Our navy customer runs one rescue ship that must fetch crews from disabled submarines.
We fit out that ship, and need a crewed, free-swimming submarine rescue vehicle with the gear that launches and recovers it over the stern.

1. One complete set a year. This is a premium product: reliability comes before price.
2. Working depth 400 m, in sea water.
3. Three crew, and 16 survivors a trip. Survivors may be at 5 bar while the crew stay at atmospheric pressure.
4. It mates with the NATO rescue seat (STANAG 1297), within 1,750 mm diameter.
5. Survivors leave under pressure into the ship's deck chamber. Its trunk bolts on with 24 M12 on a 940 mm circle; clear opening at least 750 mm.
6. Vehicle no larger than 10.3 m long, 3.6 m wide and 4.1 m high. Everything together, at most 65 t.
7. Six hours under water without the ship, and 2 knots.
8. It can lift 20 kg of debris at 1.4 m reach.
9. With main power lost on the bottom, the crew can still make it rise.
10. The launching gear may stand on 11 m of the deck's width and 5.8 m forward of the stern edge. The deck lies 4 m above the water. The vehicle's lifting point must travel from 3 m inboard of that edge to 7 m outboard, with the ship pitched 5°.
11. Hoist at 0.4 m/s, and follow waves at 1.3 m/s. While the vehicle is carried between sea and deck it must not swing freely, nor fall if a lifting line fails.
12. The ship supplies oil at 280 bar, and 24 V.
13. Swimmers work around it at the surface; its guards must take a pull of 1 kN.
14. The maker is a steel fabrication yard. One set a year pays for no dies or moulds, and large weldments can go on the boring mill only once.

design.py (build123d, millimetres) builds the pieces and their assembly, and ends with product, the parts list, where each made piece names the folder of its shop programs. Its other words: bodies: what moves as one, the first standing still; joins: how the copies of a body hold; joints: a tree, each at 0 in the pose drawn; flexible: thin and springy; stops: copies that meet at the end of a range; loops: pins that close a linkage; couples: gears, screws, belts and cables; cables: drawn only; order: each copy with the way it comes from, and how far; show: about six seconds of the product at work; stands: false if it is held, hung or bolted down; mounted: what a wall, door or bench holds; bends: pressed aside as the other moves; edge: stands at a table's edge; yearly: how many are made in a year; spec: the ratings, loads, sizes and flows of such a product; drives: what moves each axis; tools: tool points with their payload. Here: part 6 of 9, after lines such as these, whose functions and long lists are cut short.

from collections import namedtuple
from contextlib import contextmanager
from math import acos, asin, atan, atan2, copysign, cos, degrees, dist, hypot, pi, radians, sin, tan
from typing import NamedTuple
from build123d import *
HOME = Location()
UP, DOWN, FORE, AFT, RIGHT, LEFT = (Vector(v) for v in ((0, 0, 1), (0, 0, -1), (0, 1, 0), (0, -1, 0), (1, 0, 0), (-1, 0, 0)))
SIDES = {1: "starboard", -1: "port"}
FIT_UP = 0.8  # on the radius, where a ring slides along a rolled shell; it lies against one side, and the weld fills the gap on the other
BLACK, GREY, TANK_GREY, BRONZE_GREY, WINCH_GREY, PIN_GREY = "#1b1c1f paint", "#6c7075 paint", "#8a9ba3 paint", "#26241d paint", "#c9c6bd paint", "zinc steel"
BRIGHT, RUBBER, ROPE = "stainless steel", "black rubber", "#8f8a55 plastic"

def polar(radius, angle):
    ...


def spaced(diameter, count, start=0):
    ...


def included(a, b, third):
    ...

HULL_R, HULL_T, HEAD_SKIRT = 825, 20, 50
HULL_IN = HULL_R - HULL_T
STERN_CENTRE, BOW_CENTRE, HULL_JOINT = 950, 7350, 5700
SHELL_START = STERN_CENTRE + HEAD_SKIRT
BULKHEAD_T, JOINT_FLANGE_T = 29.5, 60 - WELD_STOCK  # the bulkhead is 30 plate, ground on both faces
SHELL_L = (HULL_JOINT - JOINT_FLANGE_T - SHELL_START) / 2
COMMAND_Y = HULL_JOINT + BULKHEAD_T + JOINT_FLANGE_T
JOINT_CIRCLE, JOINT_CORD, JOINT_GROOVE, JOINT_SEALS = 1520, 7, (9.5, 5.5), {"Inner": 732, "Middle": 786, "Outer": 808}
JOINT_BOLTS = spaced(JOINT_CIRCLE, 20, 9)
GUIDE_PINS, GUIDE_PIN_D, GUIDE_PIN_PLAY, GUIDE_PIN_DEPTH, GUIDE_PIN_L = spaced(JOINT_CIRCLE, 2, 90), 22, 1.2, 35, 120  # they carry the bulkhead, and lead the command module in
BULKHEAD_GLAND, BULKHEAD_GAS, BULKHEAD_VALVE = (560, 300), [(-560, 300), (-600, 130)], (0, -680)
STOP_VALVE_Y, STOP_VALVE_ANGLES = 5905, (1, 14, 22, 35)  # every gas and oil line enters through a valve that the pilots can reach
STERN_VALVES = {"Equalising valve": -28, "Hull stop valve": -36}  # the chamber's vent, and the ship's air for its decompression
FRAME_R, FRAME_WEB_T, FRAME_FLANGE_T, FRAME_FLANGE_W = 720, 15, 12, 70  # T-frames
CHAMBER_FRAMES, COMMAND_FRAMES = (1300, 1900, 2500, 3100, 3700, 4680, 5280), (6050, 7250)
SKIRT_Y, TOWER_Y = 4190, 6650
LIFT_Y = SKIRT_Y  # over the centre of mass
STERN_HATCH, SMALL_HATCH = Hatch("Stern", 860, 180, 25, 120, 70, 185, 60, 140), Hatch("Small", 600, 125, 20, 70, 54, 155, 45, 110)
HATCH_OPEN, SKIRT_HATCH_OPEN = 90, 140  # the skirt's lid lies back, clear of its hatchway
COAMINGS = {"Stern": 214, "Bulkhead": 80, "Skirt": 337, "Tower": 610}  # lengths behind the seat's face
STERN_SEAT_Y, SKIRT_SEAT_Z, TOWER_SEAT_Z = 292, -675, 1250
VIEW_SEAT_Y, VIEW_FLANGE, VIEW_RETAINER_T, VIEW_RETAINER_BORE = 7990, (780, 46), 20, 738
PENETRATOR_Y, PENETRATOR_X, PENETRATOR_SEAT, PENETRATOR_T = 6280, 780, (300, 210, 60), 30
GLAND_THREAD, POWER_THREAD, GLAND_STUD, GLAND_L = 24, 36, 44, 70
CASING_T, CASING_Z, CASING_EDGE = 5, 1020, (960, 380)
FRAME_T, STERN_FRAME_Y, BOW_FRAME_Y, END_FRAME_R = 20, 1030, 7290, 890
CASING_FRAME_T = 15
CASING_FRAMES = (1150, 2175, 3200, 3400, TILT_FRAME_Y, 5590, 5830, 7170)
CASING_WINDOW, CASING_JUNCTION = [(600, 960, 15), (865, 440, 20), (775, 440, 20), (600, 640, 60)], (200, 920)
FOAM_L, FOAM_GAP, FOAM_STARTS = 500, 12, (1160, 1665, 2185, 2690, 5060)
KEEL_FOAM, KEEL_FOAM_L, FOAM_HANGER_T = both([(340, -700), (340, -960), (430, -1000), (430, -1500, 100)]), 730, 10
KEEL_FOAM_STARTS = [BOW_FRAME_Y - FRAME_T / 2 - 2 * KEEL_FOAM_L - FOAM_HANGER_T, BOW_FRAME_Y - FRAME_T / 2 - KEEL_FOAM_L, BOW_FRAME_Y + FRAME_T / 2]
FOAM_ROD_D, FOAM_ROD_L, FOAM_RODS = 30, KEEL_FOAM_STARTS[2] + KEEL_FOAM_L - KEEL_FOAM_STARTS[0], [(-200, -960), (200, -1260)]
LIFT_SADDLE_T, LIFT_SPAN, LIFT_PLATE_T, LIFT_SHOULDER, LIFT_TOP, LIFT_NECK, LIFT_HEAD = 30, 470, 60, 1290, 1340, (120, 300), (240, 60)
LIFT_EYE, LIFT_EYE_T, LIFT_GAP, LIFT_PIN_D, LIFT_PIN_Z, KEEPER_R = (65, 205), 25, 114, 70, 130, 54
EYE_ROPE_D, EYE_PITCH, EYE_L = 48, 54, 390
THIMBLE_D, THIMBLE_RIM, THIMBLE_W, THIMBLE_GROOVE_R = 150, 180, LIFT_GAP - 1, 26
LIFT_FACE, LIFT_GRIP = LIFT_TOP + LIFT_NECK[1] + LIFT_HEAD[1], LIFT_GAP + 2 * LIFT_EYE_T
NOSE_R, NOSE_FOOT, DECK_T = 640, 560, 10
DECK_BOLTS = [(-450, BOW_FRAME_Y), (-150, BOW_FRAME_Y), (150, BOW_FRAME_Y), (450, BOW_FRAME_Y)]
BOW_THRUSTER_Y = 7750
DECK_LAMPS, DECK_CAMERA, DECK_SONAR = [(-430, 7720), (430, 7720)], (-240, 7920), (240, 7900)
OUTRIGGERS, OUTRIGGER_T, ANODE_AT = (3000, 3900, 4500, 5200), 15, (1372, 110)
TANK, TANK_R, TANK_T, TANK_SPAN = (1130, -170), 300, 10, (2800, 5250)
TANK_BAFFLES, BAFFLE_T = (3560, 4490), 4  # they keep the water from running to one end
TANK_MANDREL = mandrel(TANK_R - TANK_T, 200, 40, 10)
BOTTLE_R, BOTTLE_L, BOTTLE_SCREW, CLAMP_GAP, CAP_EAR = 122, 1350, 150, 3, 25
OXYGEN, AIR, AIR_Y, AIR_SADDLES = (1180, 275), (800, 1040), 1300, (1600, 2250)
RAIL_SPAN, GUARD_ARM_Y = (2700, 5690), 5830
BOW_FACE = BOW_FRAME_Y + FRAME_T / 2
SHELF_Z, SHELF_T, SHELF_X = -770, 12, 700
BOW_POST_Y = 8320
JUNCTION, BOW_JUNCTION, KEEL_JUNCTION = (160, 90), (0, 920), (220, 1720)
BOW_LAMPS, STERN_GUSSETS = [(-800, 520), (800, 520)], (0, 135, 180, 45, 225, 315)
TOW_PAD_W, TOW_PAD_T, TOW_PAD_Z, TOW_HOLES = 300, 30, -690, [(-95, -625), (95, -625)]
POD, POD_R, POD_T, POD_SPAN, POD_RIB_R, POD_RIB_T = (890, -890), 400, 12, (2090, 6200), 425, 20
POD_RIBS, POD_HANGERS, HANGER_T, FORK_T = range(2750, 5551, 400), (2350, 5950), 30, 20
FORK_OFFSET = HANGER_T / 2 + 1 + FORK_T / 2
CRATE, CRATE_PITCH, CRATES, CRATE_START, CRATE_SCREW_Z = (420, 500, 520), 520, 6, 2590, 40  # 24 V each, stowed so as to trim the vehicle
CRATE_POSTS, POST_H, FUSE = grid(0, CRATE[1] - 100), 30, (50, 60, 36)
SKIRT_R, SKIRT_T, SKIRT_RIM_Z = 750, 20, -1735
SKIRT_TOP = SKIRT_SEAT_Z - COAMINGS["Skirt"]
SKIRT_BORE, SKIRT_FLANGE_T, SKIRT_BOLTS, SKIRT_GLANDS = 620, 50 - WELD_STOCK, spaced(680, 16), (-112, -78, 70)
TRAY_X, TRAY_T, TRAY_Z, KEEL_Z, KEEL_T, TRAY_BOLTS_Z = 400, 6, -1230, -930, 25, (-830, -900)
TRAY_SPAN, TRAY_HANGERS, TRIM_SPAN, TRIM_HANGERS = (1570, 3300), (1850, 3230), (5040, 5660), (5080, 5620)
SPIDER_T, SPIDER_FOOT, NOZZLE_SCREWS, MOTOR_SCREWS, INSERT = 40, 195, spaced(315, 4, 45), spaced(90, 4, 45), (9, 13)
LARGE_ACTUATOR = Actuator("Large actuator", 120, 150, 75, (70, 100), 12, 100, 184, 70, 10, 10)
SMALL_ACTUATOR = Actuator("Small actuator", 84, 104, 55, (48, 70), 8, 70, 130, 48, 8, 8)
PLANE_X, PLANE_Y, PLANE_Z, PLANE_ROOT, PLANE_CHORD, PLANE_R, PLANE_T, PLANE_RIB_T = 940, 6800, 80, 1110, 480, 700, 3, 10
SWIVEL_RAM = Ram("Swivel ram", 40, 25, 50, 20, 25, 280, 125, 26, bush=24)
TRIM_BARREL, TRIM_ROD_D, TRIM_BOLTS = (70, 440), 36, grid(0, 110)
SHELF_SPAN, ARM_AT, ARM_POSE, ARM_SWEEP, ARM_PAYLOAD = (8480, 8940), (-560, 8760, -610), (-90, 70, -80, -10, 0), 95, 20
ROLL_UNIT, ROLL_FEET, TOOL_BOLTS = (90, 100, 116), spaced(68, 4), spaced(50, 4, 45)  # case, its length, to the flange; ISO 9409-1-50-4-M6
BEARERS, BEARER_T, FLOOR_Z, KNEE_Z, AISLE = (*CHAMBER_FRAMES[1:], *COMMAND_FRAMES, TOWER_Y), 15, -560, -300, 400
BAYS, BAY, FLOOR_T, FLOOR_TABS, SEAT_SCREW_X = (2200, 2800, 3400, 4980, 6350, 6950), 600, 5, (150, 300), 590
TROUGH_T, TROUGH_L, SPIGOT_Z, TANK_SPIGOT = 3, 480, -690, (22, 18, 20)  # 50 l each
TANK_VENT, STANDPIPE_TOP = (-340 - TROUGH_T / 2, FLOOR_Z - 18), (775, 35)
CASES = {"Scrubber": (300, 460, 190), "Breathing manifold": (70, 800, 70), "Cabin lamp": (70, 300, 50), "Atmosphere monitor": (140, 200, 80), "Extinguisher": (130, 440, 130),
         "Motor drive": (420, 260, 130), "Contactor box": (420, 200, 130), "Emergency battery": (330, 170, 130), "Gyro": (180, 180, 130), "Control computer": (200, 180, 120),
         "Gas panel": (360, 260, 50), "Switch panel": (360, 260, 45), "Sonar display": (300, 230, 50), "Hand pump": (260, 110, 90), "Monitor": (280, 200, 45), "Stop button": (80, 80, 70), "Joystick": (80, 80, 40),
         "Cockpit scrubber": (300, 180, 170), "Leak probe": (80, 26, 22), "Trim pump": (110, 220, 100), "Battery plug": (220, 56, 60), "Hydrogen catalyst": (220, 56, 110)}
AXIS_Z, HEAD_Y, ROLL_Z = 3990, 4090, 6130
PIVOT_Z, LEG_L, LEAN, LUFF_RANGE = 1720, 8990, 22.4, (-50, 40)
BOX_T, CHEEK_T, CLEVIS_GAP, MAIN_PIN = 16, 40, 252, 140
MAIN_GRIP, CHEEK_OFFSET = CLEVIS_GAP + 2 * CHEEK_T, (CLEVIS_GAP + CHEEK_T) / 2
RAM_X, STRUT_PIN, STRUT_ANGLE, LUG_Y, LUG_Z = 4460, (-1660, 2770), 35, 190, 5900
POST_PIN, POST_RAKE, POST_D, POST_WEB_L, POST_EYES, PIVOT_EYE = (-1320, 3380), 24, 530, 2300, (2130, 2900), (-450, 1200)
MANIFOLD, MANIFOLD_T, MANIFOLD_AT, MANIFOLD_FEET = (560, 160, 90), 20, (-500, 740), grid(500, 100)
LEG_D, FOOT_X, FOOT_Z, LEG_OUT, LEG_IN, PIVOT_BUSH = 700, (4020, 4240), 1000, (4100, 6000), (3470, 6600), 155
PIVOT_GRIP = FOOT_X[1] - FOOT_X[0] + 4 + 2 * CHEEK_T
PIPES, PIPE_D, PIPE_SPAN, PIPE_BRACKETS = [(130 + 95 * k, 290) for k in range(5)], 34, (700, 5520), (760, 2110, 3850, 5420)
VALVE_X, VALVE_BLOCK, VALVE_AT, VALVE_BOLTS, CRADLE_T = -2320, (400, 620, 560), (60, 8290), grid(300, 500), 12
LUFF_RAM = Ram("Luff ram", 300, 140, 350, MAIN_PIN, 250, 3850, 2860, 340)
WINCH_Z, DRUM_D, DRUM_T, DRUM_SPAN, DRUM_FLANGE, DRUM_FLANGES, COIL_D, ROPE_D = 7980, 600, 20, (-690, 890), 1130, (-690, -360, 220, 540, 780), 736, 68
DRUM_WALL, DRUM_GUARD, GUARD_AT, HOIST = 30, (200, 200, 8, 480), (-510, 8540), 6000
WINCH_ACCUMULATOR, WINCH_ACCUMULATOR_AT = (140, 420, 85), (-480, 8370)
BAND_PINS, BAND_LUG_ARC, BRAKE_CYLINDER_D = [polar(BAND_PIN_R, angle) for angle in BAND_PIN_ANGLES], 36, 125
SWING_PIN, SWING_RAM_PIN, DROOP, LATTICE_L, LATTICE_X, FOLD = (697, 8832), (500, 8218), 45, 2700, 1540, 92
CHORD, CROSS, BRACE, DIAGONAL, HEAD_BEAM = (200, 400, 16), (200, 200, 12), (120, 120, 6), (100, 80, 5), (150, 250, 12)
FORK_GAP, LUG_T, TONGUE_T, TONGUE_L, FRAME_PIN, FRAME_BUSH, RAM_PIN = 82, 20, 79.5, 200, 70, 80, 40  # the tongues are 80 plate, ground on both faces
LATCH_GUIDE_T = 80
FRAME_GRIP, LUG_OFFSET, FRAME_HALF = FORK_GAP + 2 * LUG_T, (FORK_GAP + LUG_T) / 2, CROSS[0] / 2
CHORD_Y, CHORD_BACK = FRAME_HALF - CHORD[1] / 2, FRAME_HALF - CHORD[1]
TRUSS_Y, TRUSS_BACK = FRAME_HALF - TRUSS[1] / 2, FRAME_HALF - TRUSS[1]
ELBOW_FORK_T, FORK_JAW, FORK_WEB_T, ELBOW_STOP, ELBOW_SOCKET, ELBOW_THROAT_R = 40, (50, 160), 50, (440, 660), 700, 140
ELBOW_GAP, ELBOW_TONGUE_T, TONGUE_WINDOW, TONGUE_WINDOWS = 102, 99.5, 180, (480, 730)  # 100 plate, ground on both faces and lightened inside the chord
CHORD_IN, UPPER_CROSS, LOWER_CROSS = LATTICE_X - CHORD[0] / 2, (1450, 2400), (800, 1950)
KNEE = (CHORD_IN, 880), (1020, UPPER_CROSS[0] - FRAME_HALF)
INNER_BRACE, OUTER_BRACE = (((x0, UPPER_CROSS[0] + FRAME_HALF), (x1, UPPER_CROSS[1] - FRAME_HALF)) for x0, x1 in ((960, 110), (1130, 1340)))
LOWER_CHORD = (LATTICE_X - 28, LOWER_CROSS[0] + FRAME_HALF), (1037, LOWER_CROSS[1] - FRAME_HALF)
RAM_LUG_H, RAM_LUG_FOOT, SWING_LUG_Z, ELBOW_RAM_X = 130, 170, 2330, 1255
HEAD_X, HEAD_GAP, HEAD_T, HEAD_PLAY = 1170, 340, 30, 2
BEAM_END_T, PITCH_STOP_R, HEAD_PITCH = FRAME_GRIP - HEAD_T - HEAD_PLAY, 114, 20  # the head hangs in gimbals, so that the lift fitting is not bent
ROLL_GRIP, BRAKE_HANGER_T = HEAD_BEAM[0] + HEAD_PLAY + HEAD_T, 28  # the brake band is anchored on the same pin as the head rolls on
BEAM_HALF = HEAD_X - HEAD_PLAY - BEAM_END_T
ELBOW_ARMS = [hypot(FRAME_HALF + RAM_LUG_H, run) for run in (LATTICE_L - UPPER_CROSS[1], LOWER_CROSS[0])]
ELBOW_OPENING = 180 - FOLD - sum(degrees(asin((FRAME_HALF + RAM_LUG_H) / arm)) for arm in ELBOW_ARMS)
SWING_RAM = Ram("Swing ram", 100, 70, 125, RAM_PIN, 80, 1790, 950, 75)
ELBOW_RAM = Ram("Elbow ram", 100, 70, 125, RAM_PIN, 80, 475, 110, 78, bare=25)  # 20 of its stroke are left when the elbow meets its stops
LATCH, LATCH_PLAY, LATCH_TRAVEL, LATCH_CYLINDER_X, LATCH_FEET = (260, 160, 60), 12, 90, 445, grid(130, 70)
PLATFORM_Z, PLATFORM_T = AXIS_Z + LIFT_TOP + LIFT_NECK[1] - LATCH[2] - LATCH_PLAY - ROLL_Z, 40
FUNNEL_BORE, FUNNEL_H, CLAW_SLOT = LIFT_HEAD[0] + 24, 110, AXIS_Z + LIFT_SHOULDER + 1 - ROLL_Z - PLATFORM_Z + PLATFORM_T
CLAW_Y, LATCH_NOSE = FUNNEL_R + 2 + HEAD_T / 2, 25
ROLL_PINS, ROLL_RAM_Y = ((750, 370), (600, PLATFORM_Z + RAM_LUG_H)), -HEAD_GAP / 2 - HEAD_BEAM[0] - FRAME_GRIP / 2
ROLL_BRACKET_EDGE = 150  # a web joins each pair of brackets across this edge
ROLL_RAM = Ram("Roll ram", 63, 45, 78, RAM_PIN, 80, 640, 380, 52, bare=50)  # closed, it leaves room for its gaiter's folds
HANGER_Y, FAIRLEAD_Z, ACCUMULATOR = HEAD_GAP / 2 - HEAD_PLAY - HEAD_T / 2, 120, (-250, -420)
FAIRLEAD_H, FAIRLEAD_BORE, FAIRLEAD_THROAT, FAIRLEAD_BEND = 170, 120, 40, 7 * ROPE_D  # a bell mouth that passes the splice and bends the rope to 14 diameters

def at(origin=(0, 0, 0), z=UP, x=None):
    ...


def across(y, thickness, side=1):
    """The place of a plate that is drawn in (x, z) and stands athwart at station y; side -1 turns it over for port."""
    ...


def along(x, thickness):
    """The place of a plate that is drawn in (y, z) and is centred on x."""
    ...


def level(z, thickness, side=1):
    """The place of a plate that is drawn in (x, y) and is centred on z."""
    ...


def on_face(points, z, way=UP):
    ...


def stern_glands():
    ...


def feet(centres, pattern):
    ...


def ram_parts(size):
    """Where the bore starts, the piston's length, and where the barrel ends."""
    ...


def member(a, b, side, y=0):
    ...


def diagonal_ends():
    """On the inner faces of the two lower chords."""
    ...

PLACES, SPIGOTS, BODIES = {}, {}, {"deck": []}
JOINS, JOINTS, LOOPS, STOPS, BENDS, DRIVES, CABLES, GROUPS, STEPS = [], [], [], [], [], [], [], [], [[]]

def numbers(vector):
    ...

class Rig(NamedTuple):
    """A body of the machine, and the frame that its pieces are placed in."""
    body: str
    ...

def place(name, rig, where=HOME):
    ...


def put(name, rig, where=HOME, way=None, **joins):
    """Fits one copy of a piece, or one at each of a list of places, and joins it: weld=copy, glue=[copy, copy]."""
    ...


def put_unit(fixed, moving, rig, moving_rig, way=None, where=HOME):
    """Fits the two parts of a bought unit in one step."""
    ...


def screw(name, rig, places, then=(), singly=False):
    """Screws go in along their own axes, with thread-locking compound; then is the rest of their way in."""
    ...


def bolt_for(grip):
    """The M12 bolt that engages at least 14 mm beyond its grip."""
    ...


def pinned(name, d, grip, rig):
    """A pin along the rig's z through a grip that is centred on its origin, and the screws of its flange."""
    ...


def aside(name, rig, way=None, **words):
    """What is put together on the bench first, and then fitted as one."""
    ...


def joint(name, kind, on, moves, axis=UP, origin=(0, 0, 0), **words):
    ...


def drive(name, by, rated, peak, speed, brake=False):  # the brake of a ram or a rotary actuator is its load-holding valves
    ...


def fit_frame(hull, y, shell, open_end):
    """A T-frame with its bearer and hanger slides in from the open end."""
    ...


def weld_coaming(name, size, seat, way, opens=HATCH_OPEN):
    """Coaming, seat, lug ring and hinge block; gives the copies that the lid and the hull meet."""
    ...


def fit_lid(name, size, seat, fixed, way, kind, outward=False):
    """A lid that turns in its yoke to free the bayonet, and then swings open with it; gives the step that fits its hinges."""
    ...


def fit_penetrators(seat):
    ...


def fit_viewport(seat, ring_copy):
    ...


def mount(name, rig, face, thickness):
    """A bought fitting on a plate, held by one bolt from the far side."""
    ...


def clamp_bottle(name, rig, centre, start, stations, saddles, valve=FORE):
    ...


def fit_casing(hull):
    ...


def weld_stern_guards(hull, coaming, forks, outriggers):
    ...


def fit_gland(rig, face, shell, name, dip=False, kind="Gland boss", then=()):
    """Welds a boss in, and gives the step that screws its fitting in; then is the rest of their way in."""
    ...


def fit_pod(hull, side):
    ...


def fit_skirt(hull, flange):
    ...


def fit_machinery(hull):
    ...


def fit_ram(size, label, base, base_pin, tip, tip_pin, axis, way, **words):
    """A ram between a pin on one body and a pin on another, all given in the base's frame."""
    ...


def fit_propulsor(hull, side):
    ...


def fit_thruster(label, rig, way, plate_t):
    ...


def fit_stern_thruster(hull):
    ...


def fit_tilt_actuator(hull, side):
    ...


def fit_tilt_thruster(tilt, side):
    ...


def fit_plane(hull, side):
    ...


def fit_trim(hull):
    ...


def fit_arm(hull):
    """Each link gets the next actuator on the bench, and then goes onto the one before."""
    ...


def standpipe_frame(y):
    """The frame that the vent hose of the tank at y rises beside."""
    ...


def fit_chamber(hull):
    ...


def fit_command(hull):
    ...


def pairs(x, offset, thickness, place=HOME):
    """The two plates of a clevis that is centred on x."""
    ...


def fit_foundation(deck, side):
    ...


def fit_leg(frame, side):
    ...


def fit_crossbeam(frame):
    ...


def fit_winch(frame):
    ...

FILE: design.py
def lugs_on(rig, x, z, weld):
    """A pair of lugs on a frame's inner face."""
    return put("Ram lug", rig, [at((x + d * LUG_OFFSET + LUG_T / 2, FRAME_HALF, z), LEFT, UP) for d in (-1, 1)], FORE * 60, weld=weld)


def bush(rig, mouth, way, seat):
    """A bush is pressed in flush, after its seat has been bored in line."""
    put("Frame bush", rig, at(mouth, way), -way * 2 * HEAD_T, press=seat)


def pin_ram(size, label, base, base_pin, tip, tip_pin, axis, way, keys):
    """A ram with both its pins, each given on its own body; they go in along axis, and their screws lie along keys."""
    pair = fit_ram(size, label, base, base_pin, tip, seen_from(base, tip, tip_pin), LEFT if axis.X else axis, way)
    for body, spot, key in zip((base, tip), (base_pin, tip_pin), keys):
        pinned("Ram pin", size.pin, FRAME_GRIP, body.moved(at(spot, axis, key)))
    return pair


def seen_from(rig, other, point):
    """A point of another rig in this rig's frame."""
    return (rig.frame.inverse() * other.frame * Pos(*point)).position


def fit_upper_frame(frame):
    upper = frame.moved(Pos(0, *SWING_PIN) * Rot(LEAN - 90 - DROOP, 0, 0), "upper frame")
    with aside("upper docking frame", upper, UP * 400):
        first = put("Upper cross member", upper, at((-CHORD_IN, 0, UPPER_CROSS[0]), RIGHT, UP))
        braces = [put(f"{name} brace", upper, [member(*ends, side) for side in SIDES], UP * 60, weld=first) for name, ends in (("Inner", INNER_BRACE), ("Outer", OUTER_BRACE))]
        second = put("Upper cross member", upper, at((-CHORD_IN, 0, UPPER_CROSS[1]), RIGHT, UP), UP * 60, weld=sum(braces, []))
        for side in SIDES:
            chord = put("Upper chord", upper, Pos(side * LATTICE_X, CHORD_Y, TONGUE_L), RIGHT * side * 60, weld=[first, second])
            put("Knee brace", upper, member(*KNEE, side), FORE * 200, weld=[first, chord])
            for name, z, end, thickness in (("Chord", 0, -1, TONGUE_T), ("Elbow", LATTICE_L, 1, ELBOW_TONGUE_T)):
                middle = Vector(side * LATTICE_X, 0, z)
                tongue = put(f"{name} tongue", upper, at(middle + RIGHT * end * thickness / 2, LEFT * end, FORE), UP * end * (ELBOW_SOCKET + 50), weld=chord)
                if name == "Elbow":  # a third bush lies between the other two
                    put("Frame bush", upper, at(middle + RIGHT * side * HEAD_T / 2, LEFT * side), RIGHT * side * thickness, press=tongue)
                for way in (LEFT, RIGHT):
                    bush(upper, middle - way * thickness / 2, way, tongue)
            lugs_on(upper, side * LATTICE_X, SWING_LUG_Z, chord)
            lugs_on(upper, side * ELBOW_RAM_X, UPPER_CROSS[1], second)
    for side in SIDES:
        x, inward = side * LATTICE_X, LEFT * side
        pinned("Frame pin", FRAME_PIN, FRAME_GRIP, frame.moved(at((x, *SWING_PIN), inward, FORE)))
        ram = pin_ram(SWING_RAM, f"{SIDES[side]} swing ram", upper, (x, FRAME_HALF + RAM_LUG_H, SWING_LUG_Z), frame, (x, *SWING_RAM_PIN), inward, Vector(0, 300, 40), (UP, FORE))
    arms = dist(SWING_PIN, SWING_RAM_PIN), hypot(FRAME_HALF + RAM_LUG_H, SWING_LUG_Z)
    drawn = (seen_from(upper, frame, (0, *SWING_RAM_PIN)) - Vector(0, FRAME_HALF + RAM_LUG_H, SWING_LUG_Z)).length
    ends = [round(included(*arms, SWING_RAM.closed + out) - included(*arms, drawn), 2) for out in (0, SWING_RAM.stroke)]
    # The frame hangs, and its rams damp it: the loaded rope draws it into line, while the gimbals keep the head level.
    # Their lock valves hold it where it stands, with 265 kN m against the 190 of the rope's slant.
    joint("swing", "hinge", frame, upper, RIGHT, range=ends, after=LOWERED, holds_by="load")
    STOPS.extend({"joint": "swing", "at": end, "between": ram} for end in ends)
    return upper


def fit_lower_frame(upper):
    lower = upper.moved(Pos(0, 0, LATTICE_L) * Rot(-FOLD, 0, 0), "lower frame")
    truss, webs = lower.moved(Pos(0, TRUSS_Y, 0)), {}
    with aside("lower docking frame", lower, UP * (ELBOW_STOP[1] + 160)):
        first = put("Elbow cross member", truss, at((-LATTICE_X - FRAME_HALF, 0, LOWER_CROSS[0]), RIGHT, UP))
        chords = put("Lower chord", truss, [member(*LOWER_CHORD, side) for side in SIDES], UP * 60, weld=first)
        for side in SIDES:
            put("Lower diagonal", truss, member(*diagonal_ends(), side, side * DIAGONAL[1] / 2), FORE * side * 200, weld=chords)
        second = put("Lower cross member", truss, at((-HEAD_X, 0, LOWER_CROSS[1]), RIGHT, UP), UP * 60, weld=chords)
        tip = Rig(lower.body, Pos(0, HEAD_Y, ROLL_Z))
        cheeks = [put("Head cheek", tip, along(side * (HEAD_X + HEAD_T / 2), HEAD_T), RIGHT * side * 60, weld=second) for side in SIDES]
        for side in SIDES:
            forks = put("Elbow fork", lower, pairs(side * LATTICE_X, (ELBOW_GAP + ELBOW_FORK_T) / 2, ELBOW_FORK_T), DOWN * (FORK_JAW[1] + 60), weld=first)
            webs[side] = put("Fork web", lower, Pos(side * LATTICE_X, 0, ELBOW_STOP[0]) * across(FRAME_HALF - FORK_WEB_T / 2, FORK_WEB_T), FORE * 150, weld=forks)
            lugs_on(lower, side * ELBOW_RAM_X, LOWER_CROSS[0], first)
        for side, cheek in zip(SIDES, cheeks):
            bush(tip, (side * HEAD_X, 0, 0), RIGHT * side, cheek)
    for side in SIDES:
        x, inward, height = side * ELBOW_RAM_X, LEFT * side, FRAME_HALF + RAM_LUG_H
        pinned("Roll pin", FRAME_PIN, ROLL_GRIP, lower.moved(at((side * LATTICE_X, 0, 0), inward, FORE)))
        ram = pin_ram(ELBOW_RAM, f"{SIDES[side]} elbow ram", upper, (x, height, UPPER_CROSS[1]), lower, (x, height, LOWER_CROSS[0]), -inward, Vector(0, 150, -300), (UP, UP))
    folded = round(ELBOW_OPENING - included(*ELBOW_ARMS, ELBOW_RAM.closed), 2)
    joint("elbow", "hinge", upper, lower, LEFT, range=[0, folded], after=LOWERED, holds_by="load")
    STOPS.extend({"joint": "elbow", "at": end, "between": pair} for end, pair in ((0, [webs[1], "Elbow tongue-1"]), (folded, ram)))
    return tip, cheeks


def weld_head_beams(beams):
    first = put("Head beam end", beams, along(-BEAM_HALF - BEAM_END_T / 2, BEAM_END_T))
    pair = put("Head beam", beams, [at((-BEAM_HALF, d * (HEAD_GAP + HEAD_BEAM[0]) / 2, 0), RIGHT, FORE * d) for d in (-1, 1)], RIGHT * 60, weld=first)
    put("Head beam end", beams, along(BEAM_HALF + BEAM_END_T / 2, BEAM_END_T), RIGHT * 60, weld=pair)
    for side in SIDES:
        back = put("Roll bracket", beams, across(ROLL_RAM_Y + LUG_OFFSET, LUG_T, side), AFT * 60, weld=pair[0])
        web = put("Fork web", beams, Pos(side * (ROLL_PINS[0][0] + ROLL_BRACKET_EDGE + FORK_WEB_T / 2), ROLL_RAM_Y, -100) * along(0, FORK_WEB_T), RIGHT * side * 60, weld=back)
        put("Roll bracket", beams, across(ROLL_RAM_Y - LUG_OFFSET, LUG_T, side), AFT * 60, weld=web)


def fit_head(beams):
    head = beams.moved(body="docking head")
    with aside("docking head", head, DOWN * 900):
        platform = put("Head platform", head, Pos(0, 0, PLATFORM_Z - PLATFORM_T))
        put("Latch guide", head, [Pos(0, 0, PLATFORM_Z) * along(side * 190, LATCH_GUIDE_T) for side in SIDES], UP * 60, weld=platform)
        hangers = put("Head hanger", head, [across(d * HANGER_Y, HEAD_T) for d in (-1, 1)], UP * 200, weld=platform)
        put("Fairlead", head, Pos(0, 0, FAIRLEAD_Z), UP * 150, weld=hangers)
        put("Docking funnel", head, Pos(0, 0, PLATFORM_Z - PLATFORM_T - FUNNEL_H), DOWN * 60, weld=platform)
        put("Guide claw", head, [Pos(0, 0, PLATFORM_Z - PLATFORM_T) * across(d * CLAW_Y, HEAD_T) for d in (-1, 1)], DOWN * 60, weld=platform)
        for side in SIDES:
            put("Ram lug", head, [Pos(side * ROLL_PINS[1][0], 0, PLATFORM_Z) * across(ROLL_RAM_Y + d * LUG_OFFSET, LUG_T, side) for d in (-1, 1)], UP * 60, weld=platform)
        for way, hanger in zip((FORE, AFT), hangers):
            bush(head, -way * (HANGER_Y + HEAD_T / 2), way, hanger)
        mount("Accumulator", head, Pos(*ACCUMULATOR, PLATFORM_Z), PLATFORM_T)
        for side in SIDES:
            seat = head.moved(at((0, 0, PLATFORM_Z), UP, RIGHT * side))
            latch = seat.moved(Pos(0, 0, 0.2), f"{SIDES[side]} latch")
            with aside(latch.body, seat, RIGHT * 800):
                cylinder = put_unit("Latch cylinder barrel", "Latch cylinder rod", seat.moved(Pos(LATCH_CYLINDER_X, 0, 0)), latch, None, at((LATCH[0], 0, LATCH[2] / 2), RIGHT))
                put("Latch bolt", latch, HOME, LEFT * 60)
            screw(bolt_for(PLATFORM_T), seat, on_face(feet([(LATCH_CYLINDER_X, 0)], LATCH_FEET), -PLATFORM_T, DOWN))
            joint(latch.body, "slide", head, latch, RIGHT, (150, 0, LATCH[2] / 2), range=[0, LATCH_TRAVEL])
            drive(latch.body, cylinder, 8000, 22000, 40, brake=True)
    for way in (FORE, AFT):
        pinned("Roll pin", FRAME_PIN, ROLL_GRIP, beams.moved(at(-way * (HANGER_Y - HEAD_T / 2 + ROLL_GRIP / 2), way, RIGHT)))
    arms = [hypot(*spot) for spot in ROLL_PINS]
    tilt = round(included(*arms, dist(*ROLL_PINS)) - included(*arms, ROLL_RAM.closed), 2)
    for side in SIDES:
        top, bottom = ((side * x, ROLL_RAM_Y, z) for x, z in ROLL_PINS)
        ram = pin_ram(ROLL_RAM, f"{SIDES[side]} roll ram", beams, top, head, bottom, FORE, Vector(-side * 60, 0, 900), (RIGHT, RIGHT))
        STOPS.append({"joint": "head roll", "at": side * tilt, "between": ram})
        rod = Rig(f"{SIDES[side]} roll ram rod", PLACES["Roll ram rod"][-1])
        gaiter = place("Rod gaiter", rod, at((-1.3 * RAM_PIN, 0, 0), LEFT))
        next(made for made in STEPS[-1] if made.get("put") == ram)["put"] = [*ram, gaiter]  # it comes on the ram
        JOINS.append([gaiter, ram[1], "press"])
        BENDS.append([gaiter, ram[0]])
    joint("head roll", "hinge", beams, head, AFT, range=[-tilt, tilt], after=LOWERED, holds_by="load")
    return head


def fit_gimbals(tip, cheeks):
    beams = tip.moved(body="head beams")
    with aside("head beams", beams, DOWN * 900):
        weld_head_beams(beams)
        head = fit_head(beams)
    for side in SIDES:
        _, stop = (pinned("Frame pin", FRAME_PIN, FRAME_GRIP, beams.moved(at((side * (BEAM_HALF + FRAME_GRIP / 2), y, 0), RIGHT * side, FORE))) for y in (0, -PITCH_STOP_R))
    joint("head pitch", "hinge", tip, beams, RIGHT, range=[-HEAD_PITCH, HEAD_PITCH], after=LOWERED, holds_by="load")
    STOPS.extend({"joint": "head pitch", "at": end, "between": [stop, cheeks[1]]} for end in (-HEAD_PITCH, HEAD_PITCH))
    return head


UNLATCHED = {f"{name} latch": LATCH_TRAVEL for name in SIDES.values()}
LAUNCHED = {"luff": LUFF_RANGE[1], "swing": LUFF_RANGE[1], **UNLATCHED}
LOWERED = {**UNLATCHED, "winch": 180}  # the hanging joints also follow the luff with the vehicle latched; only their ends need it lowered clear


def fit_launch_frame():
    deck = Rig("deck", HOME)
    frame = deck.moved(Pos(0, 0, PIVOT_Z) * Rot(-LEAN, 0, 0), "A-frame")
    soles = [fit_foundation(deck, side) for side in SIDES]
    for side in SIDES:
        fit_leg(frame, side)
        pinned("Pivot pin", MAIN_PIN, PIVOT_GRIP, deck.moved(at((side * sum(FOOT_X) / 2, 0, PIVOT_Z), RIGHT * side, FORE)))
    fit_crossbeam(frame)
    joint("luff", "hinge", deck, frame, LEFT, range=list(LUFF_RANGE))
    for side in SIDES:
        base_pin, lug_pin = (side * RAM_X, *POST_PIN), (side * RAM_X, LUG_Y, LUG_Z)
        lowered = {"at": frame.point(lug_pin), "axis": numbers(LEFT), "angle": 5}  # the rod's eye goes up into the lug box, and the base then swings down into the post
        ram = fit_ram(LUFF_RAM, f"{SIDES[side]} luff ram", deck, base_pin, frame, seen_from(deck, frame, lug_pin), RIGHT, [Vector(0, -600, -500), RIGHT * side * 600], turn=lowered)
        pinned("Luff ram pin", MAIN_PIN, MAIN_GRIP, deck.moved(at(base_pin, RIGHT * side, FORE)))
        pinned("Luff ram pin", MAIN_PIN, MAIN_GRIP, frame.moved(at(lug_pin, LEFT * side, FORE)))
    # The ratings are those of both rams pulling, at 210 and at 280 bar, with the frame right out; their valves hold to 350 bar.
    drive("luff", ram, 4200000, 5600000, 1.5, brake=True)
    fit_winch(frame)
    head = fit_gimbals(*fit_lower_frame(fit_upper_frame(frame)))
    return soles, frame, head


STERN_SEAT, BULKHEAD_SEAT = at((0, STERN_SEAT_Y, 0), FORE, RIGHT), at((0, HULL_JOINT, 0), AFT, RIGHT)
SKIRT_SEAT, TOWER_SEAT = at((0, SKIRT_Y, SKIRT_SEAT_Z), UP, FORE), at((0, TOWER_Y, TOWER_SEAT_Z), UP, FORE)
VIEW_PLACE = at((0, VIEW_SEAT_Y, 0), FORE, RIGHT)
CHAMBER_FLANGE, COMMAND_FLANGE = at((0, HULL_JOINT - JOINT_FLANGE_T, 0), FORE, LEFT), at((0, COMMAND_Y, 0), AFT, RIGHT)


def penetrator_seat(side):
    return at((side * PENETRATOR_X, PENETRATOR_Y, 0), RIGHT * side, FORE)


def weld_forks(hull, y, shell):
    """The fork that a pod hangs in; gives each side's aft plate."""
    return {side: put("Pod fork", hull, [across(y + d * FORK_OFFSET, FORK_T, side) for d in (-1, 1)], Vector(side * 100, 0, -60), weld=shell)[0] for side in SIDES}


def weld_side_tank(hull, side, outriggers):
    x, z, (start, end), depth = side * TANK[0], TANK[1], TANK_SPAN, TANK_MANDREL[-1][1]
    shell = put("Side tank shell", hull, at((x, start, z), FORE), FORE * 2700, weld=outriggers)
    put("Tank baffle", hull, [Pos(x + FIT_UP, 0, z) * across(y, BAFFLE_T) for y in TANK_BAFFLES], FORE * (end - TANK_BAFFLES[0] + 50), weld=shell)
    valves = []
    for y, way in ((start - depth, FORE), (end + depth, AFT)):  # the aft tube dips to the bottom, and the fore one rises to the top
        dished = hull.moved(at((x, y, z), way, UP * way.Y))
        with aside(f"{SIDES[side]} tank head at {y}", dished, DOWN * 100):
            head = put("Side tank head", dished)
            valves.append(fit_gland(dished, at((0, 0, -TANK_T), DOWN), head, "Flood valve", dip=True))
        JOINS.append([head, shell, "weld"])
    return valves


def build_chamber(hull):
    middle = SHELL_START + SHELL_L
    aft = put("Aft shell", hull, at((0, SHELL_START, 0), FORE, RIGHT))
    fore = put("Skirt shell", hull, at((0, middle, 0), FORE, RIGHT), FORE * 60, weld=aft)

    def shell(y):
        return aft if y < middle else fore

    for y in CHAMBER_FRAMES:
        fit_frame(hull, y, shell(y), HULL_JOINT)
    skirt = weld_coaming("Skirt", SMALL_HATCH, hull.moved(SKIRT_SEAT), [UP * 750, RIGHT * 2100], SKIRT_HATCH_OPEN)
    JOINS.append([skirt["coaming"], fore, "weld"])
    flange = put("Skirt flange", hull, at((0, SKIRT_Y, SKIRT_TOP + SKIRT_FLANGE_T), DOWN, RIGHT), DOWN * 70, weld=skirt["coaming"])
    halves = weld_flange("Chamber flange", hull.moved(CHAMBER_FLANGE), fore)
    with aside("stern", hull, AFT * 100):
        dished = hull.moved(at((0, STERN_CENTRE - HULL_IN, 0), FORE, RIGHT))
        head = put("Stern head", dished)
        vents = [fit_gland(dished, spot * at((0, 0, -HULL_T), DOWN, RIGHT), head, name, then=[Vector(-spot.position.X, -spot.position.Y) / 2, UP * 5500]) for spot, name in zip(stern_glands(), STERN_VALVES)]
        stern = weld_coaming("Stern", STERN_HATCH, hull.moved(STERN_SEAT), UP * 1000)
        for angle in STERN_GUSSETS:
            spoke = hull.moved(Rot(0, angle, 0))
            put("Stern gusset", spoke, level(0, FRAME_T), Vector(100, -30, 0), weld=[head, stern["coaming"]])
        tow = put("Tow pad", hull, across(STERN_SEAT_Y - TOW_PAD_T / 2, TOW_PAD_T), DOWN * 100, weld=[stern["coaming"], stern["ring"]])
        put("Tow cheek", hull, pairs(0, (TOW_PAD_W + FRAME_T) / 2, FRAME_T, Pos(0, STERN_SEAT_Y, 0)), DOWN * 200, weld=[tow, stern["coaming"], stern["ring"]])
    JOINS.extend([[stern["ring"], head, "weld"], [head, aft, "weld"]])
    put("Stern frame", hull, across(STERN_FRAME_Y, FRAME_T), AFT * 1100, weld=aft)
    for name, stations, thickness, way in (("Casing frame", CASING_FRAMES, CASING_FRAME_T, UP), ("Keel hanger", TRAY_HANGERS + TRIM_HANGERS, KEEL_T, DOWN)):
        for y in stations:
            if y < HULL_JOINT:
                put(name, hull, across(y, thickness), way * 100, weld=shell(y))
    saddles = put("Lift saddle", hull, [across(LIFT_Y + d * (LIFT_SPAN + LIFT_SADDLE_T) / 2, LIFT_SADDLE_T) for d in (-1, 1)], UP * 100, weld=fore)
    lug = put("Lift plate", hull, Pos(0, LIFT_Y, 0) * along(0, LIFT_PLATE_T), UP * 250, weld=saddles)
    post = put("Lift fitting", hull, at((0, LIFT_Y, LIFT_FACE), DOWN), UP * 60, weld=lug)
    put("Lift eye", hull, pairs(0, (LIFT_GAP + LIFT_EYE_T) / 2, LIFT_EYE_T, Pos(0, LIFT_Y, LIFT_FACE)), UP * 60, weld=post)
    forks = weld_forks(hull, POD_HANGERS[0], aft)
    outriggers = {side: [put("Outrigger", hull, across(y, OUTRIGGER_T, side), RIGHT * side * 150, weld=shell(y)) for y in OUTRIGGERS] for side in SIDES}
    valves = [valve for side in SIDES for valve in weld_side_tank(hull, side, outriggers[side])]
    weld_stern_guards(hull, stern["coaming"], forks, outriggers)
    for valve in valves + vents:
        valve()
    fit_lid("Stern", STERN_HATCH, hull.moved(STERN_SEAT), stern, [UP * 600, AFT * 100, UP * 5200], "Damped")()
    fit_lid("Skirt", SMALL_HATCH, hull.moved(SKIRT_SEAT), skirt, [UP * 650, RIGHT * 2100], "Spring")()
    fit_chamber(hull)
    for (x, z), half in zip(GUIDE_PINS, halves):
        put("Guide pin", hull, at((x, HULL_JOINT, z), FORE), FORE * 60, press=half)
    seal_joint(hull.moved(CHAMBER_FLANGE))
    return outriggers, flange

def build_command_module(hull):
    shell = put("Command shell", hull, at((0, COMMAND_Y, 0), FORE, LEFT))
    fit_frame(hull, COMMAND_FRAMES[1], shell, COMMAND_Y)
    put("Tower bearer", hull, across(TOWER_Y, BEARER_T), AFT * 1000, weld=shell)
    fit_frame(hull, COMMAND_FRAMES[0], shell, COMMAND_Y)
    weld_flange("Command flange", hull.moved(COMMAND_FLANGE), shell)
    collar = put("Tower collar", hull, TOWER_SEAT * Pos(FIT_UP, 0, -COAMINGS["Tower"]), UP * 250, weld=shell)
    tower = weld_coaming("Tower", SMALL_HATCH, hull.moved(TOWER_SEAT), UP * 350)
    head = put("Bow head", hull, at((0, BOW_CENTRE + HULL_IN, 0), AFT), FORE * 60, weld=shell)
    JOINS.append([tower["coaming"], collar, "weld"])
    window = put("Viewport seat", hull, VIEW_PLACE, FORE * 100, weld=head)
    frame = put("Bow frame", hull, across(BOW_FRAME_Y, FRAME_T), FORE * 900, weld=shell)
    put("Casing frame", hull, [across(y, CASING_FRAME_T) for y in CASING_FRAMES if y > HULL_JOINT], UP * 100, weld=shell)
    put("Foam hanger", hull, [across(y - FOAM_HANGER_T / 2, FOAM_HANGER_T, side) for y, side in zip(KEEL_FOAM_STARTS, (-1, 1))], DOWN * 100, weld=shell)
    weld_forks(hull, POD_HANGERS[1], shell)
    valves = []
    for side, name in SIDES.items():
        out = RIGHT * side
        put("Penetrator seat", hull, penetrator_seat(side), out * 80, weld=shell)
        put("Plane bracket", hull, across(PLANE_Y + LARGE_ACTUATOR.foot + FRAME_T / 2, FRAME_T, side), out * 60, weld=shell)
        for angle in STOP_VALVE_ANGLES:
            x, z = polar(HULL_IN, angle)
            inside = Vector(side * x, 0, z)
            valves.append(fit_gland(hull, at(inside + FORE * STOP_VALVE_Y, -inside, FORE), shell, "Hull stop valve", then=[-inside * 0.3, AFT * 400]))
        arm = put("Guard arm", hull, across(GUARD_ARM_Y, OUTRIGGER_T, side), out * 100, weld=shell)
        put(f"{name.title()} plane guard", hull, HOME, UP * 100, weld=[arm, frame])
    with aside("bow guards", hull, FORE * 100):
        bumper = put("Bow bumper", hull)
        posts = put("Bow post", hull, [Pos(side * SHELF_X, BOW_POST_Y, 0) for side in SIDES], UP * 60, weld=bumper)
        brow = put("Bow guard", hull, HOME, UP * 60, weld=posts)
        shelf = put("Bow shelf", hull, Pos(0, 0, SHELF_Z), UP * 60, weld=bumper)
        put("Arm upright", hull, across(ARM_AT[1] - LARGE_ACTUATOR.foot - FRAME_T / 2, FRAME_T), UP * 60, weld=shelf)
    JOINS.extend([rail, frame, "weld"] for rail in (bumper, brow))
    hinges = fit_lid("Tower", SMALL_HATCH, hull.moved(TOWER_SEAT), tower, UP * 400, "Spring", outward=True)
    for side in SIDES:
        fit_penetrators(hull.moved(penetrator_seat(side)))
    fit_command(hull)
    for valve in valves:
        valve()
    seal_joint(hull.moved(COMMAND_FLANGE))
    return window, hinges


def weld_flange(name, rig, shell):
    first = put(name, rig, HOME, UP * 70, weld=shell)
    return [first, put(name, rig, Rot(0, 0, 180), UP * 70, weld=[shell, first])]


def seal_joint(rig):
    """Grease keeps the rings in their grooves until the bulkhead shuts them in."""
    for name in JOINT_SEALS:
        put(f"{name} hull seal", rig, Pos(0, 0, JOINT_FLANGE_T - JOINT_GROOVE[1] + JOINT_CORD / 2), UP * 150)


def join_compartments(hull):
    wall = hull.moved(at((0, HULL_JOINT, 0), FORE, LEFT))
    with aside("bulkhead", wall, UP * 300):
        disc = put("Bulkhead", wall)
        fixed = weld_coaming("Bulkhead", SMALL_HATCH, hull.moved(BULKHEAD_SEAT), UP * 150)
        JOINS.append([fixed["coaming"], disc, "weld"])
        fit_lid("Bulkhead", SMALL_HATCH, hull.moved(BULKHEAD_SEAT), fixed, UP * 400, "Damped", outward=True)()
        put("Penetrator", wall, Pos(*BULKHEAD_GLAND, BULKHEAD_T), UP * 60)
        put("Hull stop valve", wall, on_face(BULKHEAD_GAS, BULKHEAD_T), UP * 60)
        put("Bulkhead valve", wall, Pos(*BULKHEAD_VALVE, BULKHEAD_T), UP * 60)
    with aside("command module", hull, FORE * 300):
        window, tower_hinges = build_command_module(hull)
    for x, y in JOINT_BOLTS:
        screw("Bolt M20x120", wall, [Pos(x, y, BULKHEAD_T + JOINT_FLANGE_T)], [UP * 40, Vector(-x, -y, 0) * 0.7, UP * 2600])
    fit_viewport(hull.moved(VIEW_PLACE), window)
    return tower_hinges


def fit_bow_deck(hull):
    with aside("bow deck", hull, [UP * 480, FORE * 600]):
        deck = put("Bow deck", hull, Pos(0, 0, CASING_Z - DECK_T))
        put("Bow fairing", hull, Pos(0, 0, NOSE_FOOT), DOWN * 60, weld=deck)
        for name, spots in (("Lamp", DECK_LAMPS), ("Camera", [DECK_CAMERA]), ("Sonar head", [DECK_SONAR])):
            for spot in spots:
                mount(name, hull, Pos(*spot, CASING_Z), DECK_T)
        fit_thruster("bow thruster", hull.moved(at((0, BOW_THRUSTER_Y, CASING_Z + SPIDER_FOOT), RIGHT, AFT)), AFT * 300, DECK_T)
    screw("Cap screw M10x25", hull, on_face(DECK_BOLTS, CASING_Z))


def fit_keel_foam(hull):
    start, end = KEEL_FOAM_STARTS[0], KEEL_FOAM_STARTS[0] + FOAM_ROD_L
    put("Keel buoyancy block", hull, [across(y + KEEL_FOAM_L / 2, KEEL_FOAM_L) for y in KEEL_FOAM_STARTS], DOWN * 700)
    put("Foam rod", hull, [at((x, (start + end) / 2, z), FORE) for x, z in FOAM_RODS], FORE * (FOAM_ROD_L + 50))
    put("Foam hanger", hull, across(end + FOAM_HANGER_T / 2, FOAM_HANGER_T, -1), DOWN * 700)
    screw(bolt_for(FOAM_HANGER_T), hull, [at(Vector(x, y, z) + way * FOAM_HANGER_T, way) for y, way in ((start, AFT), (end, FORE)) for x, z in FOAM_RODS])


def build_vehicle(hull):
    outriggers, skirt_flange = build_chamber(hull)
    tower_hinges = join_compartments(hull)
    fit_keel_foam(hull)
    fit_machinery(hull)
    fit_trim(hull)
    fit_stern_thruster(hull)
    for (x, z), y, thickness in ((CASING_JUNCTION, CASING_FRAMES[3], CASING_FRAME_T), (BOW_JUNCTION, BOW_FRAME_Y, FRAME_T)):
        mount("Junction box", hull, at((x, y + thickness / 2, z), FORE, RIGHT), thickness)
    tilts = {side: fit_tilt_actuator(hull, side) for side in SIDES}
    for side in SIDES:
        fit_propulsor(hull, side)
        fit_plane(hull, side)
        for k, (start, valve) in enumerate(((OUTRIGGERS[1] + 170, AFT), (OUTRIGGERS[2] - 170, FORE))):
            clamp_bottle("Oxygen bottle", hull, (side * OXYGEN[0], OXYGEN[1]), start, OUTRIGGERS[2 * k:2 * k + 2], outriggers[side][2 * k:2 * k + 2], valve)
        for y, way in ((OUTRIGGERS[0], FORE), (OUTRIGGERS[-1], AFT)):
            mount("Anode", hull, at(Vector(side * ANODE_AT[0], y, ANODE_AT[1]) + way * OUTRIGGER_T / 2, way), OUTRIGGER_T)
    for x, z in BOW_LAMPS:
        mount("Lamp", hull, at((x, BOW_FACE, z), FORE, UP * copysign(1, x)), FRAME_T)
    fit_skirt(hull, skirt_flange)
    for side in SIDES:
        fit_pod(hull, side)
    for y in FOAM_STARTS:
        put("Buoyancy block", hull, across(y + FOAM_L / 2, FOAM_L), UP * 700, glue="Aft shell-1" if y < SHELL_START + SHELL_L else "Skirt shell-1")
    fit_casing(hull)
    tower_hinges()
    for side in SIDES:
        fit_tilt_thruster(tilts[side], side)
    fit_bow_deck(hull)
    lift = hull.moved(at((-LIFT_GRIP / 2, LIFT_Y, LIFT_FACE + LIFT_PIN_Z), RIGHT, UP))
    put("Rope thimble", lift, Pos(0, 0, (LIFT_GRIP - THIMBLE_W) / 2), RIGHT * 200)
    put("Lift pin", lift, HOME, DOWN * (LIFT_GRIP + 40))
    put("Keeper screw", lift, at((-KEEPER_R, 0, -10), DOWN, RIGHT), DOWN * 40)
    return fit_arm(hull)


SOLES, A_FRAME, HEAD = fit_launch_frame()
VEHICLE = Rig("vehicle", Pos(0, HEAD_Y - LIFT_Y, AXIS_Z))
with aside("vehicle", VEHICLE, DOWN * 1000, aside={f"{name}-{k}": [side * LATCH_TRAVEL, 0, 0] for name in ("Latch bolt", "Latch cylinder rod") for k, side in enumerate(SIDES, 1)}):
    TOOL = build_vehicle(VEHICLE)
FAIRLEAD = (0, LIFT_Y, ROLL_Z + FAIRLEAD_Z + FAIRLEAD_THROAT - AXIS_Z)
joint("hoist", "cord", HEAD, VEHICLE, DOWN, FAIRLEAD, range=[0, HOIST], after=LAUNCHED)


def row(count, pitch, middle, way, run=RIGHT):
    return [(Vector(middle) + run * pitch * (k - (count - 1) / 2), way) for k in range(count)]


def round_about(radius, z):
    return [(way * radius + UP * z, way) for way in (RIGHT, FORE, LEFT, AFT)]


def ram_ports(size):
    floor, _, front = ram_parts(size)
    return [((x, 0, 0.6 * size.tube + 6), UP) for x in (floor, front - size.bore)]


def case_sockets(length, width, height):
    return [socket for way, run, half, span in ((FORE, RIGHT, width / 2, length), (RIGHT, FORE, length / 2, width)) for side in SIDES
            for socket in row(min(5, max(1, span // 55)), 45, way * side * half + UP * height / 2, way * side, run)]


# Where cables, hoses and gas lines plug into each piece, and which way they leave.
OUTLETS = {**dict.fromkeys(("Penetrator", "Power penetrator", "Pod connector"), [((0, 0, GLAND_L), UP), ((0, 0, -GLAND_STUD), DOWN)]),
           "Hull stop valve": [((0, 0, 60), UP), ((0, 0, -34), DOWN)], "Brake cylinder": [((dist(*BAND_PINS) - 160, 0, BRAKE_CYLINDER_D / 2), UP), ((dist(*BAND_PINS) - 160, 0, -BRAKE_CYLINDER_D / 2), DOWN)],
           "Lamp": [((0, -65, 85), AFT), *round_about(22, 25)], "Camera": [((0, -85, 75), AFT), *round_about(22, 25)],
           "Junction box": [((x, y, JUNCTION[1]), UP) for x, y in [(0, 0), *spaced(120, 10)]], "Battery crate": row(2, CRATE[1] - 100, (16, 0, CRATE[2] + 18), RIGHT, FORE),
           "Traction fuse": [((FUSE[0] / 2, 0, FUSE[2] / 2), RIGHT)], "Instrument fuse": [((FUSE[0] / 2, 0, FUSE[2] / 2), RIGHT)],
           "Tank spigot": [((0, 0, TANK_SPIGOT[2]), UP)], "Bulkhead valve": [((0, 0, 70), UP), ((0, 0, -34), DOWN)],
           "Power pack": row(3, 200, (0, 0, 280), UP, FORE), "Ballast pump": [((80, 0, 150), UP), *row(2, 80, (-60, 0, 170), UP)], "Thruster motor": row(2, 50, (70, 0, -240), RIGHT, FORE),
           "Valve pack": [socket for y, z in ((-55, 155), (55, 155), (0, 130)) for socket in row(4, 50, (0, y, z), UP)],
           "Trim cylinder rod": row(2, 2 * TRAY_X - 40, (0, TRIM_ROD_D / 2, 0), FORE, UP), "Flood valve": [*round_about(28, 25), ((0, 0, 90), UP), ((0, 0, -34), DOWN)], "Skirt ejector": [*round_about(26, 25), ((0, 0, 100), UP)],
           "Pod release": round_about(36, 130),
           "Large actuator case": round_about(LARGE_ACTUATOR.case / 2, 0)[:3], "Small actuator case": round_about(SMALL_ACTUATOR.case / 2, 0)[:3], "Wrist roll case": round_about(ROLL_UNIT[0] / 2, 50),
           "Alarm board": [((x, y, 12), UP) for x, y in ((-40, 28), (-12, 28), (10, 28), (-34, -30), (-11, -30), (12, -30), (35, -30))],
           "Hose manifold": row(8, 52, (0, 0, MANIFOLD[2]), UP), "Floodlight": [((65, 0, 160), RIGHT)], "Accumulator": [((0, 0, 490), UP)], "Winch drive case": row(2, 90, (0, 0, -280), DOWN, FORE) + row(2, 60, (-100, 0, -200), LEFT, UP),
           "Latch cylinder barrel": [((0, 0, LATCH[2] + 2), UP)], "Leg pipe": [((0, 0, 0), DOWN), ((0, 0, PIPE_SPAN[1] - PIPE_SPAN[0]), UP)],
           "Frame valve block": [socket for z, way in ((0, DOWN), (VALVE_BLOCK[2], UP)) for x in (-60, 60) for socket in row(5, 70, (x, 0, z), way, FORE)],
           **{f"{gas} bottle": [((0, 50, BOTTLE_L - 35), FORE), ((0, 0, BOTTLE_L), UP)] for gas in ("Air", "Oxygen")},
           **{f"{size.name} barrel": ram_ports(size) for size in (LUFF_RAM, SWING_RAM, ELBOW_RAM, ROLL_RAM, SWIVEL_RAM)}, **{name: case_sockets(*size) for name, size in CASES.items()},
           "Battery plug": row(9, 23, (0, 0, CASES["Battery plug"][2]), UP), "Hydrogen sensor": [((0, 0, -GLAND_STUD), DOWN)], "Winch accumulator": [((0, -WINCH_ACCUMULATOR[1] / 2 - 40, WINCH_ACCUMULATOR[2]), AFT)],
           **{name: round_about(radius, 22) for name, radius in (("Sonar head", 40), ("Telephone transducer", 60), ("Doppler log", 85), ("Pinger locator", 35), ("VHF aerial", 28),
                                                                  ("Emergency buoy", 90), ("Wire cutter", 55), ("Jet pump", 80))}}


def outlet(copy, k):
    name, _, number = copy.rpartition("-")
    body = next(body for body, held in BODIES.items() if copy in held)
    return Rig(body, PLACES[name][int(number) - 1]).moved(at(*OUTLETS[name][k]))


def lay(d, corners, finish=RUBBER):
    """A cable along (rig, point) corners, which it rounds generously."""
    spots = [Vector(rig.point(point)) for rig, point in corners]
    legs = [b - a for a, b in zip(spots, spots[1:])]
    ways = [leg.normalized() for leg in legs]
    room = [leg.length * (0.9 if k in (0, len(legs) - 1) else 0.48) for k, leg in enumerate(legs)]
    through = [(corners[0][0], spots[0], ways[0])]
    for k, (before, after) in enumerate(zip(ways, ways[1:])):
        back = min(room[k], room[k + 1], 10 * d)
        through += [(corners[k + 1][0], spots[k + 1] - before * back, before), (corners[k + 1][0], spots[k + 1] + after * back, after)]
    through.append((corners[-1][0], spots[-1], ways[-1]))
    CABLES.append({"d": d, "finish": finish, "through": [[rig.body, numbers(spot), numbers(way)] for rig, spot, way in through]})


def connect(d, start, end, *corners, finish=RUBBER):
    """From one outlet to another, each left straight for four diameters."""
    first, last, lead = outlet(*start), outlet(*end), UP * (4 * d)
    lay(d, [(first, (0, 0, 0)), (first, lead), *corners, (last, lead), (last, (0, 0, 0))], finish)


def wire(d, start, end, *corners, moving=0, finish=RUBBER):
    """Along corners on the vehicle; the first few move with the piece at the start."""
    bodies = [outlet(*start).body] * moving + [outlet(*end).body] * len(corners)
    connect(d, start, end, *((VEHICLE.moved(body=body), corner) for body, corner in zip(bodies, corners)), finish=finish)


ARM_LOOM = [("vehicle", (150, 8930, -560)), ("vehicle", (-100, 8900, -700)), ("vehicle", (-620, 8900, -700)), ("vehicle", (-690, 8830, -500)), ("arm slew", (-560, 8760, -480)), ("arm slew", (-400, 8890, -500)),
            ("arm shoulder", (-190, 8890, -160)), ("arm elbow", (150, 8870, -220)), ("wrist yaw", (400, 8850, -260))]


def arm_hose(k, end, reach, *corners):
    """From station k of the arm's valve pack along the loom, which crosses each joint at its axis, as far as its actuator."""
    loom = [(VEHICLE.moved(body=body), Vector(spot) + Vector(0, 7, 7) * k) for body, spot in ARM_LOOM[:reach]]
    connect(10, ("Valve pack-4", k), end, *loom, *((VEHICLE.moved(body=outlet(*end).body), corner) for corner in corners))


# Supply rails
#   120 V DC, 460 Ah in each pod, 320 A at peak, on two 50 mm2 cores for each pole: pods, terminal fuses, pull-away connectors, contactor box, two motor drives;
#     each drive feeds a propulsor with 80 A and a power pack with 140 A, on three 50 mm2 cores, and reads the propulsor's resolver on a lead of its own.
#   24 V DC, 460 Ah in each pod, 50 A, fused there and backed by the two emergency batteries: switch panel, then computer, gyro, displays, scrubbers, gas monitors, trim pump, cabin lamps and alarm board.
#   Each pod's hydrogen sensor reaches the alarm board through the pilot contacts of the battery plug and the spare poles of the 24 V connector.
#   The computer reads the joysticks, commands the drives, and reaches lamps, cameras, sonar, log, telephone, aerial and valve packs through the three junction boxes.
#   The stop button, wired through the alarm board, breaks the contactors' coil circuit; that stops the propulsors and all hydraulics, and leaves life support live.
#   180 bar, 90 l/min from the power packs, of which the four thrusters take 78: three valve packs drive thrusters, tilts, planes, swivels, trim, pumps, valves and tools,
#     the fourth the arm's seven axes, and each reads its sensors.
#   300 bar air and oxygen, through the hull stop valves to the gas panel: masks in both compartments, the chamber's pressure, and the blow of each side's tanks.
#   Sea water: one ballast pump fills and empties the side tanks; the other drives the skirt's ejector, and then draws the skirt down through its valve and dip hose.
#   280 bar and 24 V from the ship end at the manifolds on the foundations: both luff rams from one valve, and up the port leg to the valve block for winch, band brake, swing locks, floodlight, latches (at 180 bar) and the dampers' make-up oil.
DECK, UPPER_FRAME, LOWER_FRAME = (Rig(body, HOME) for body in ("deck", "upper frame", "lower frame"))
ROPE_LEAVES = A_FRAME.point((130, COIL_D / 2 - ROPE_D / 3, WINCH_Z + 240))
ROPE_SPLICE, EYE_R = VEHICLE.point((0, LIFT_Y, LIFT_FACE + LIFT_PIN_Z + EYE_L)), (THIMBLE_D + EYE_ROPE_D) / 2 + 3
ROPE_ENDS = VEHICLE.point((0, LIFT_Y, LIFT_FACE + LIFT_PIN_Z + EYE_R))
CABLES.append({"d": ROPE_D, "finish": ROPE, "through": [[A_FRAME.body, ROPE_LEAVES], [HEAD.body, VEHICLE.point(FAIRLEAD)], [VEHICLE.body, ROPE_ENDS]]})
for x in (-EYE_PITCH / 2, EYE_PITCH / 2):
    bight = [[VEHICLE.body, VEHICLE.point(Vector(x, LIFT_Y, LIFT_FACE + LIFT_PIN_Z) + (0, *polar(EYE_R, angle))), numbers((0, *polar(1, angle + 90)))] for angle in range(180, 361, 45)]
    CABLES.append({"d": EYE_ROPE_D, "finish": ROPE, "through": [[VEHICLE.body, ROPE_SPLICE, numbers(DOWN)], *bight, [VEHICLE.body, ROPE_SPLICE, numbers(UP)]]})
for y in BAYS:  # the hoses that link the floor tanks, and those that vent them
    if y + BAY in BAYS:
        lay(22, [(outlet(SPIGOTS[end], 0), (0, 0, 0)) for end in ((y, "fore"), (y + BAY, "aft"))])
    riser = standpipe_frame(y) + copysign(FRAME_WEB_T + 10, y - standpipe_frame(y))
    wire(20, (SPIGOTS[y, "vent"], 0), (SPIGOTS[y, "top"], 0), *((-x, riser, z) for x, z in (polar(STANDPIPE_TOP[0], angle) for angle in range(-36, 21, 14))))
SKIRT_SUCTION, SUCTION_WAY = outlet("Flood valve-5", 5), SKIRT_GLANDS[0]
lay(20, [(SKIRT_SUCTION, (0, 0, 0)), (SKIRT_SUCTION, (0, 0, 90)), *((VEHICLE, Vector(*polar(r, SUCTION_WAY), z) + FORE * SKIRT_Y) for r, z in ((690, -1500), (718, SKIRT_RIM_Z)))])
for k, side in zip((1, 4), SIDES):  # each pod's charging lead hangs over its head, and ends in a capped plug
    tee, (x, z) = outlet(f"Pod connector-{k}", 0), (side * POD[0], POD[1])
    lay(18, [(tee, (0, 0, 0)), (tee, (0, 0, 70)), (VEHICLE, (x, 1640, z + 300)), (VEHICLE, (x, 1615, z + 150)), (VEHICLE, (x, 1615, z + 80))])
    lay(44, [(VEHICLE, (x, 1615, z + 80)), (VEHICLE, (x, 1615, z - 10))], BLACK)
for k in range(len(PIPES)):
    connect(48, (f"Leg pipe-{k + 1}", 0), ("Hose manifold-2", 7 - k), (A_FRAME, (-3870 + 80 * k, 420, 450)), (DECK, (-3790 + 55 * k, 400, 520)), (DECK, (-3360 + 55 * k, -250 - 70 * k, 420)))
    connect(42, (f"Leg pipe-{k + 1}", 1), ("Frame valve block-1", 9 - k), (A_FRAME, (-3370 + 55 * k, 260, 7500)), (A_FRAME, (-3300 + 60 * k, 140, 8350 - 90 * k)))
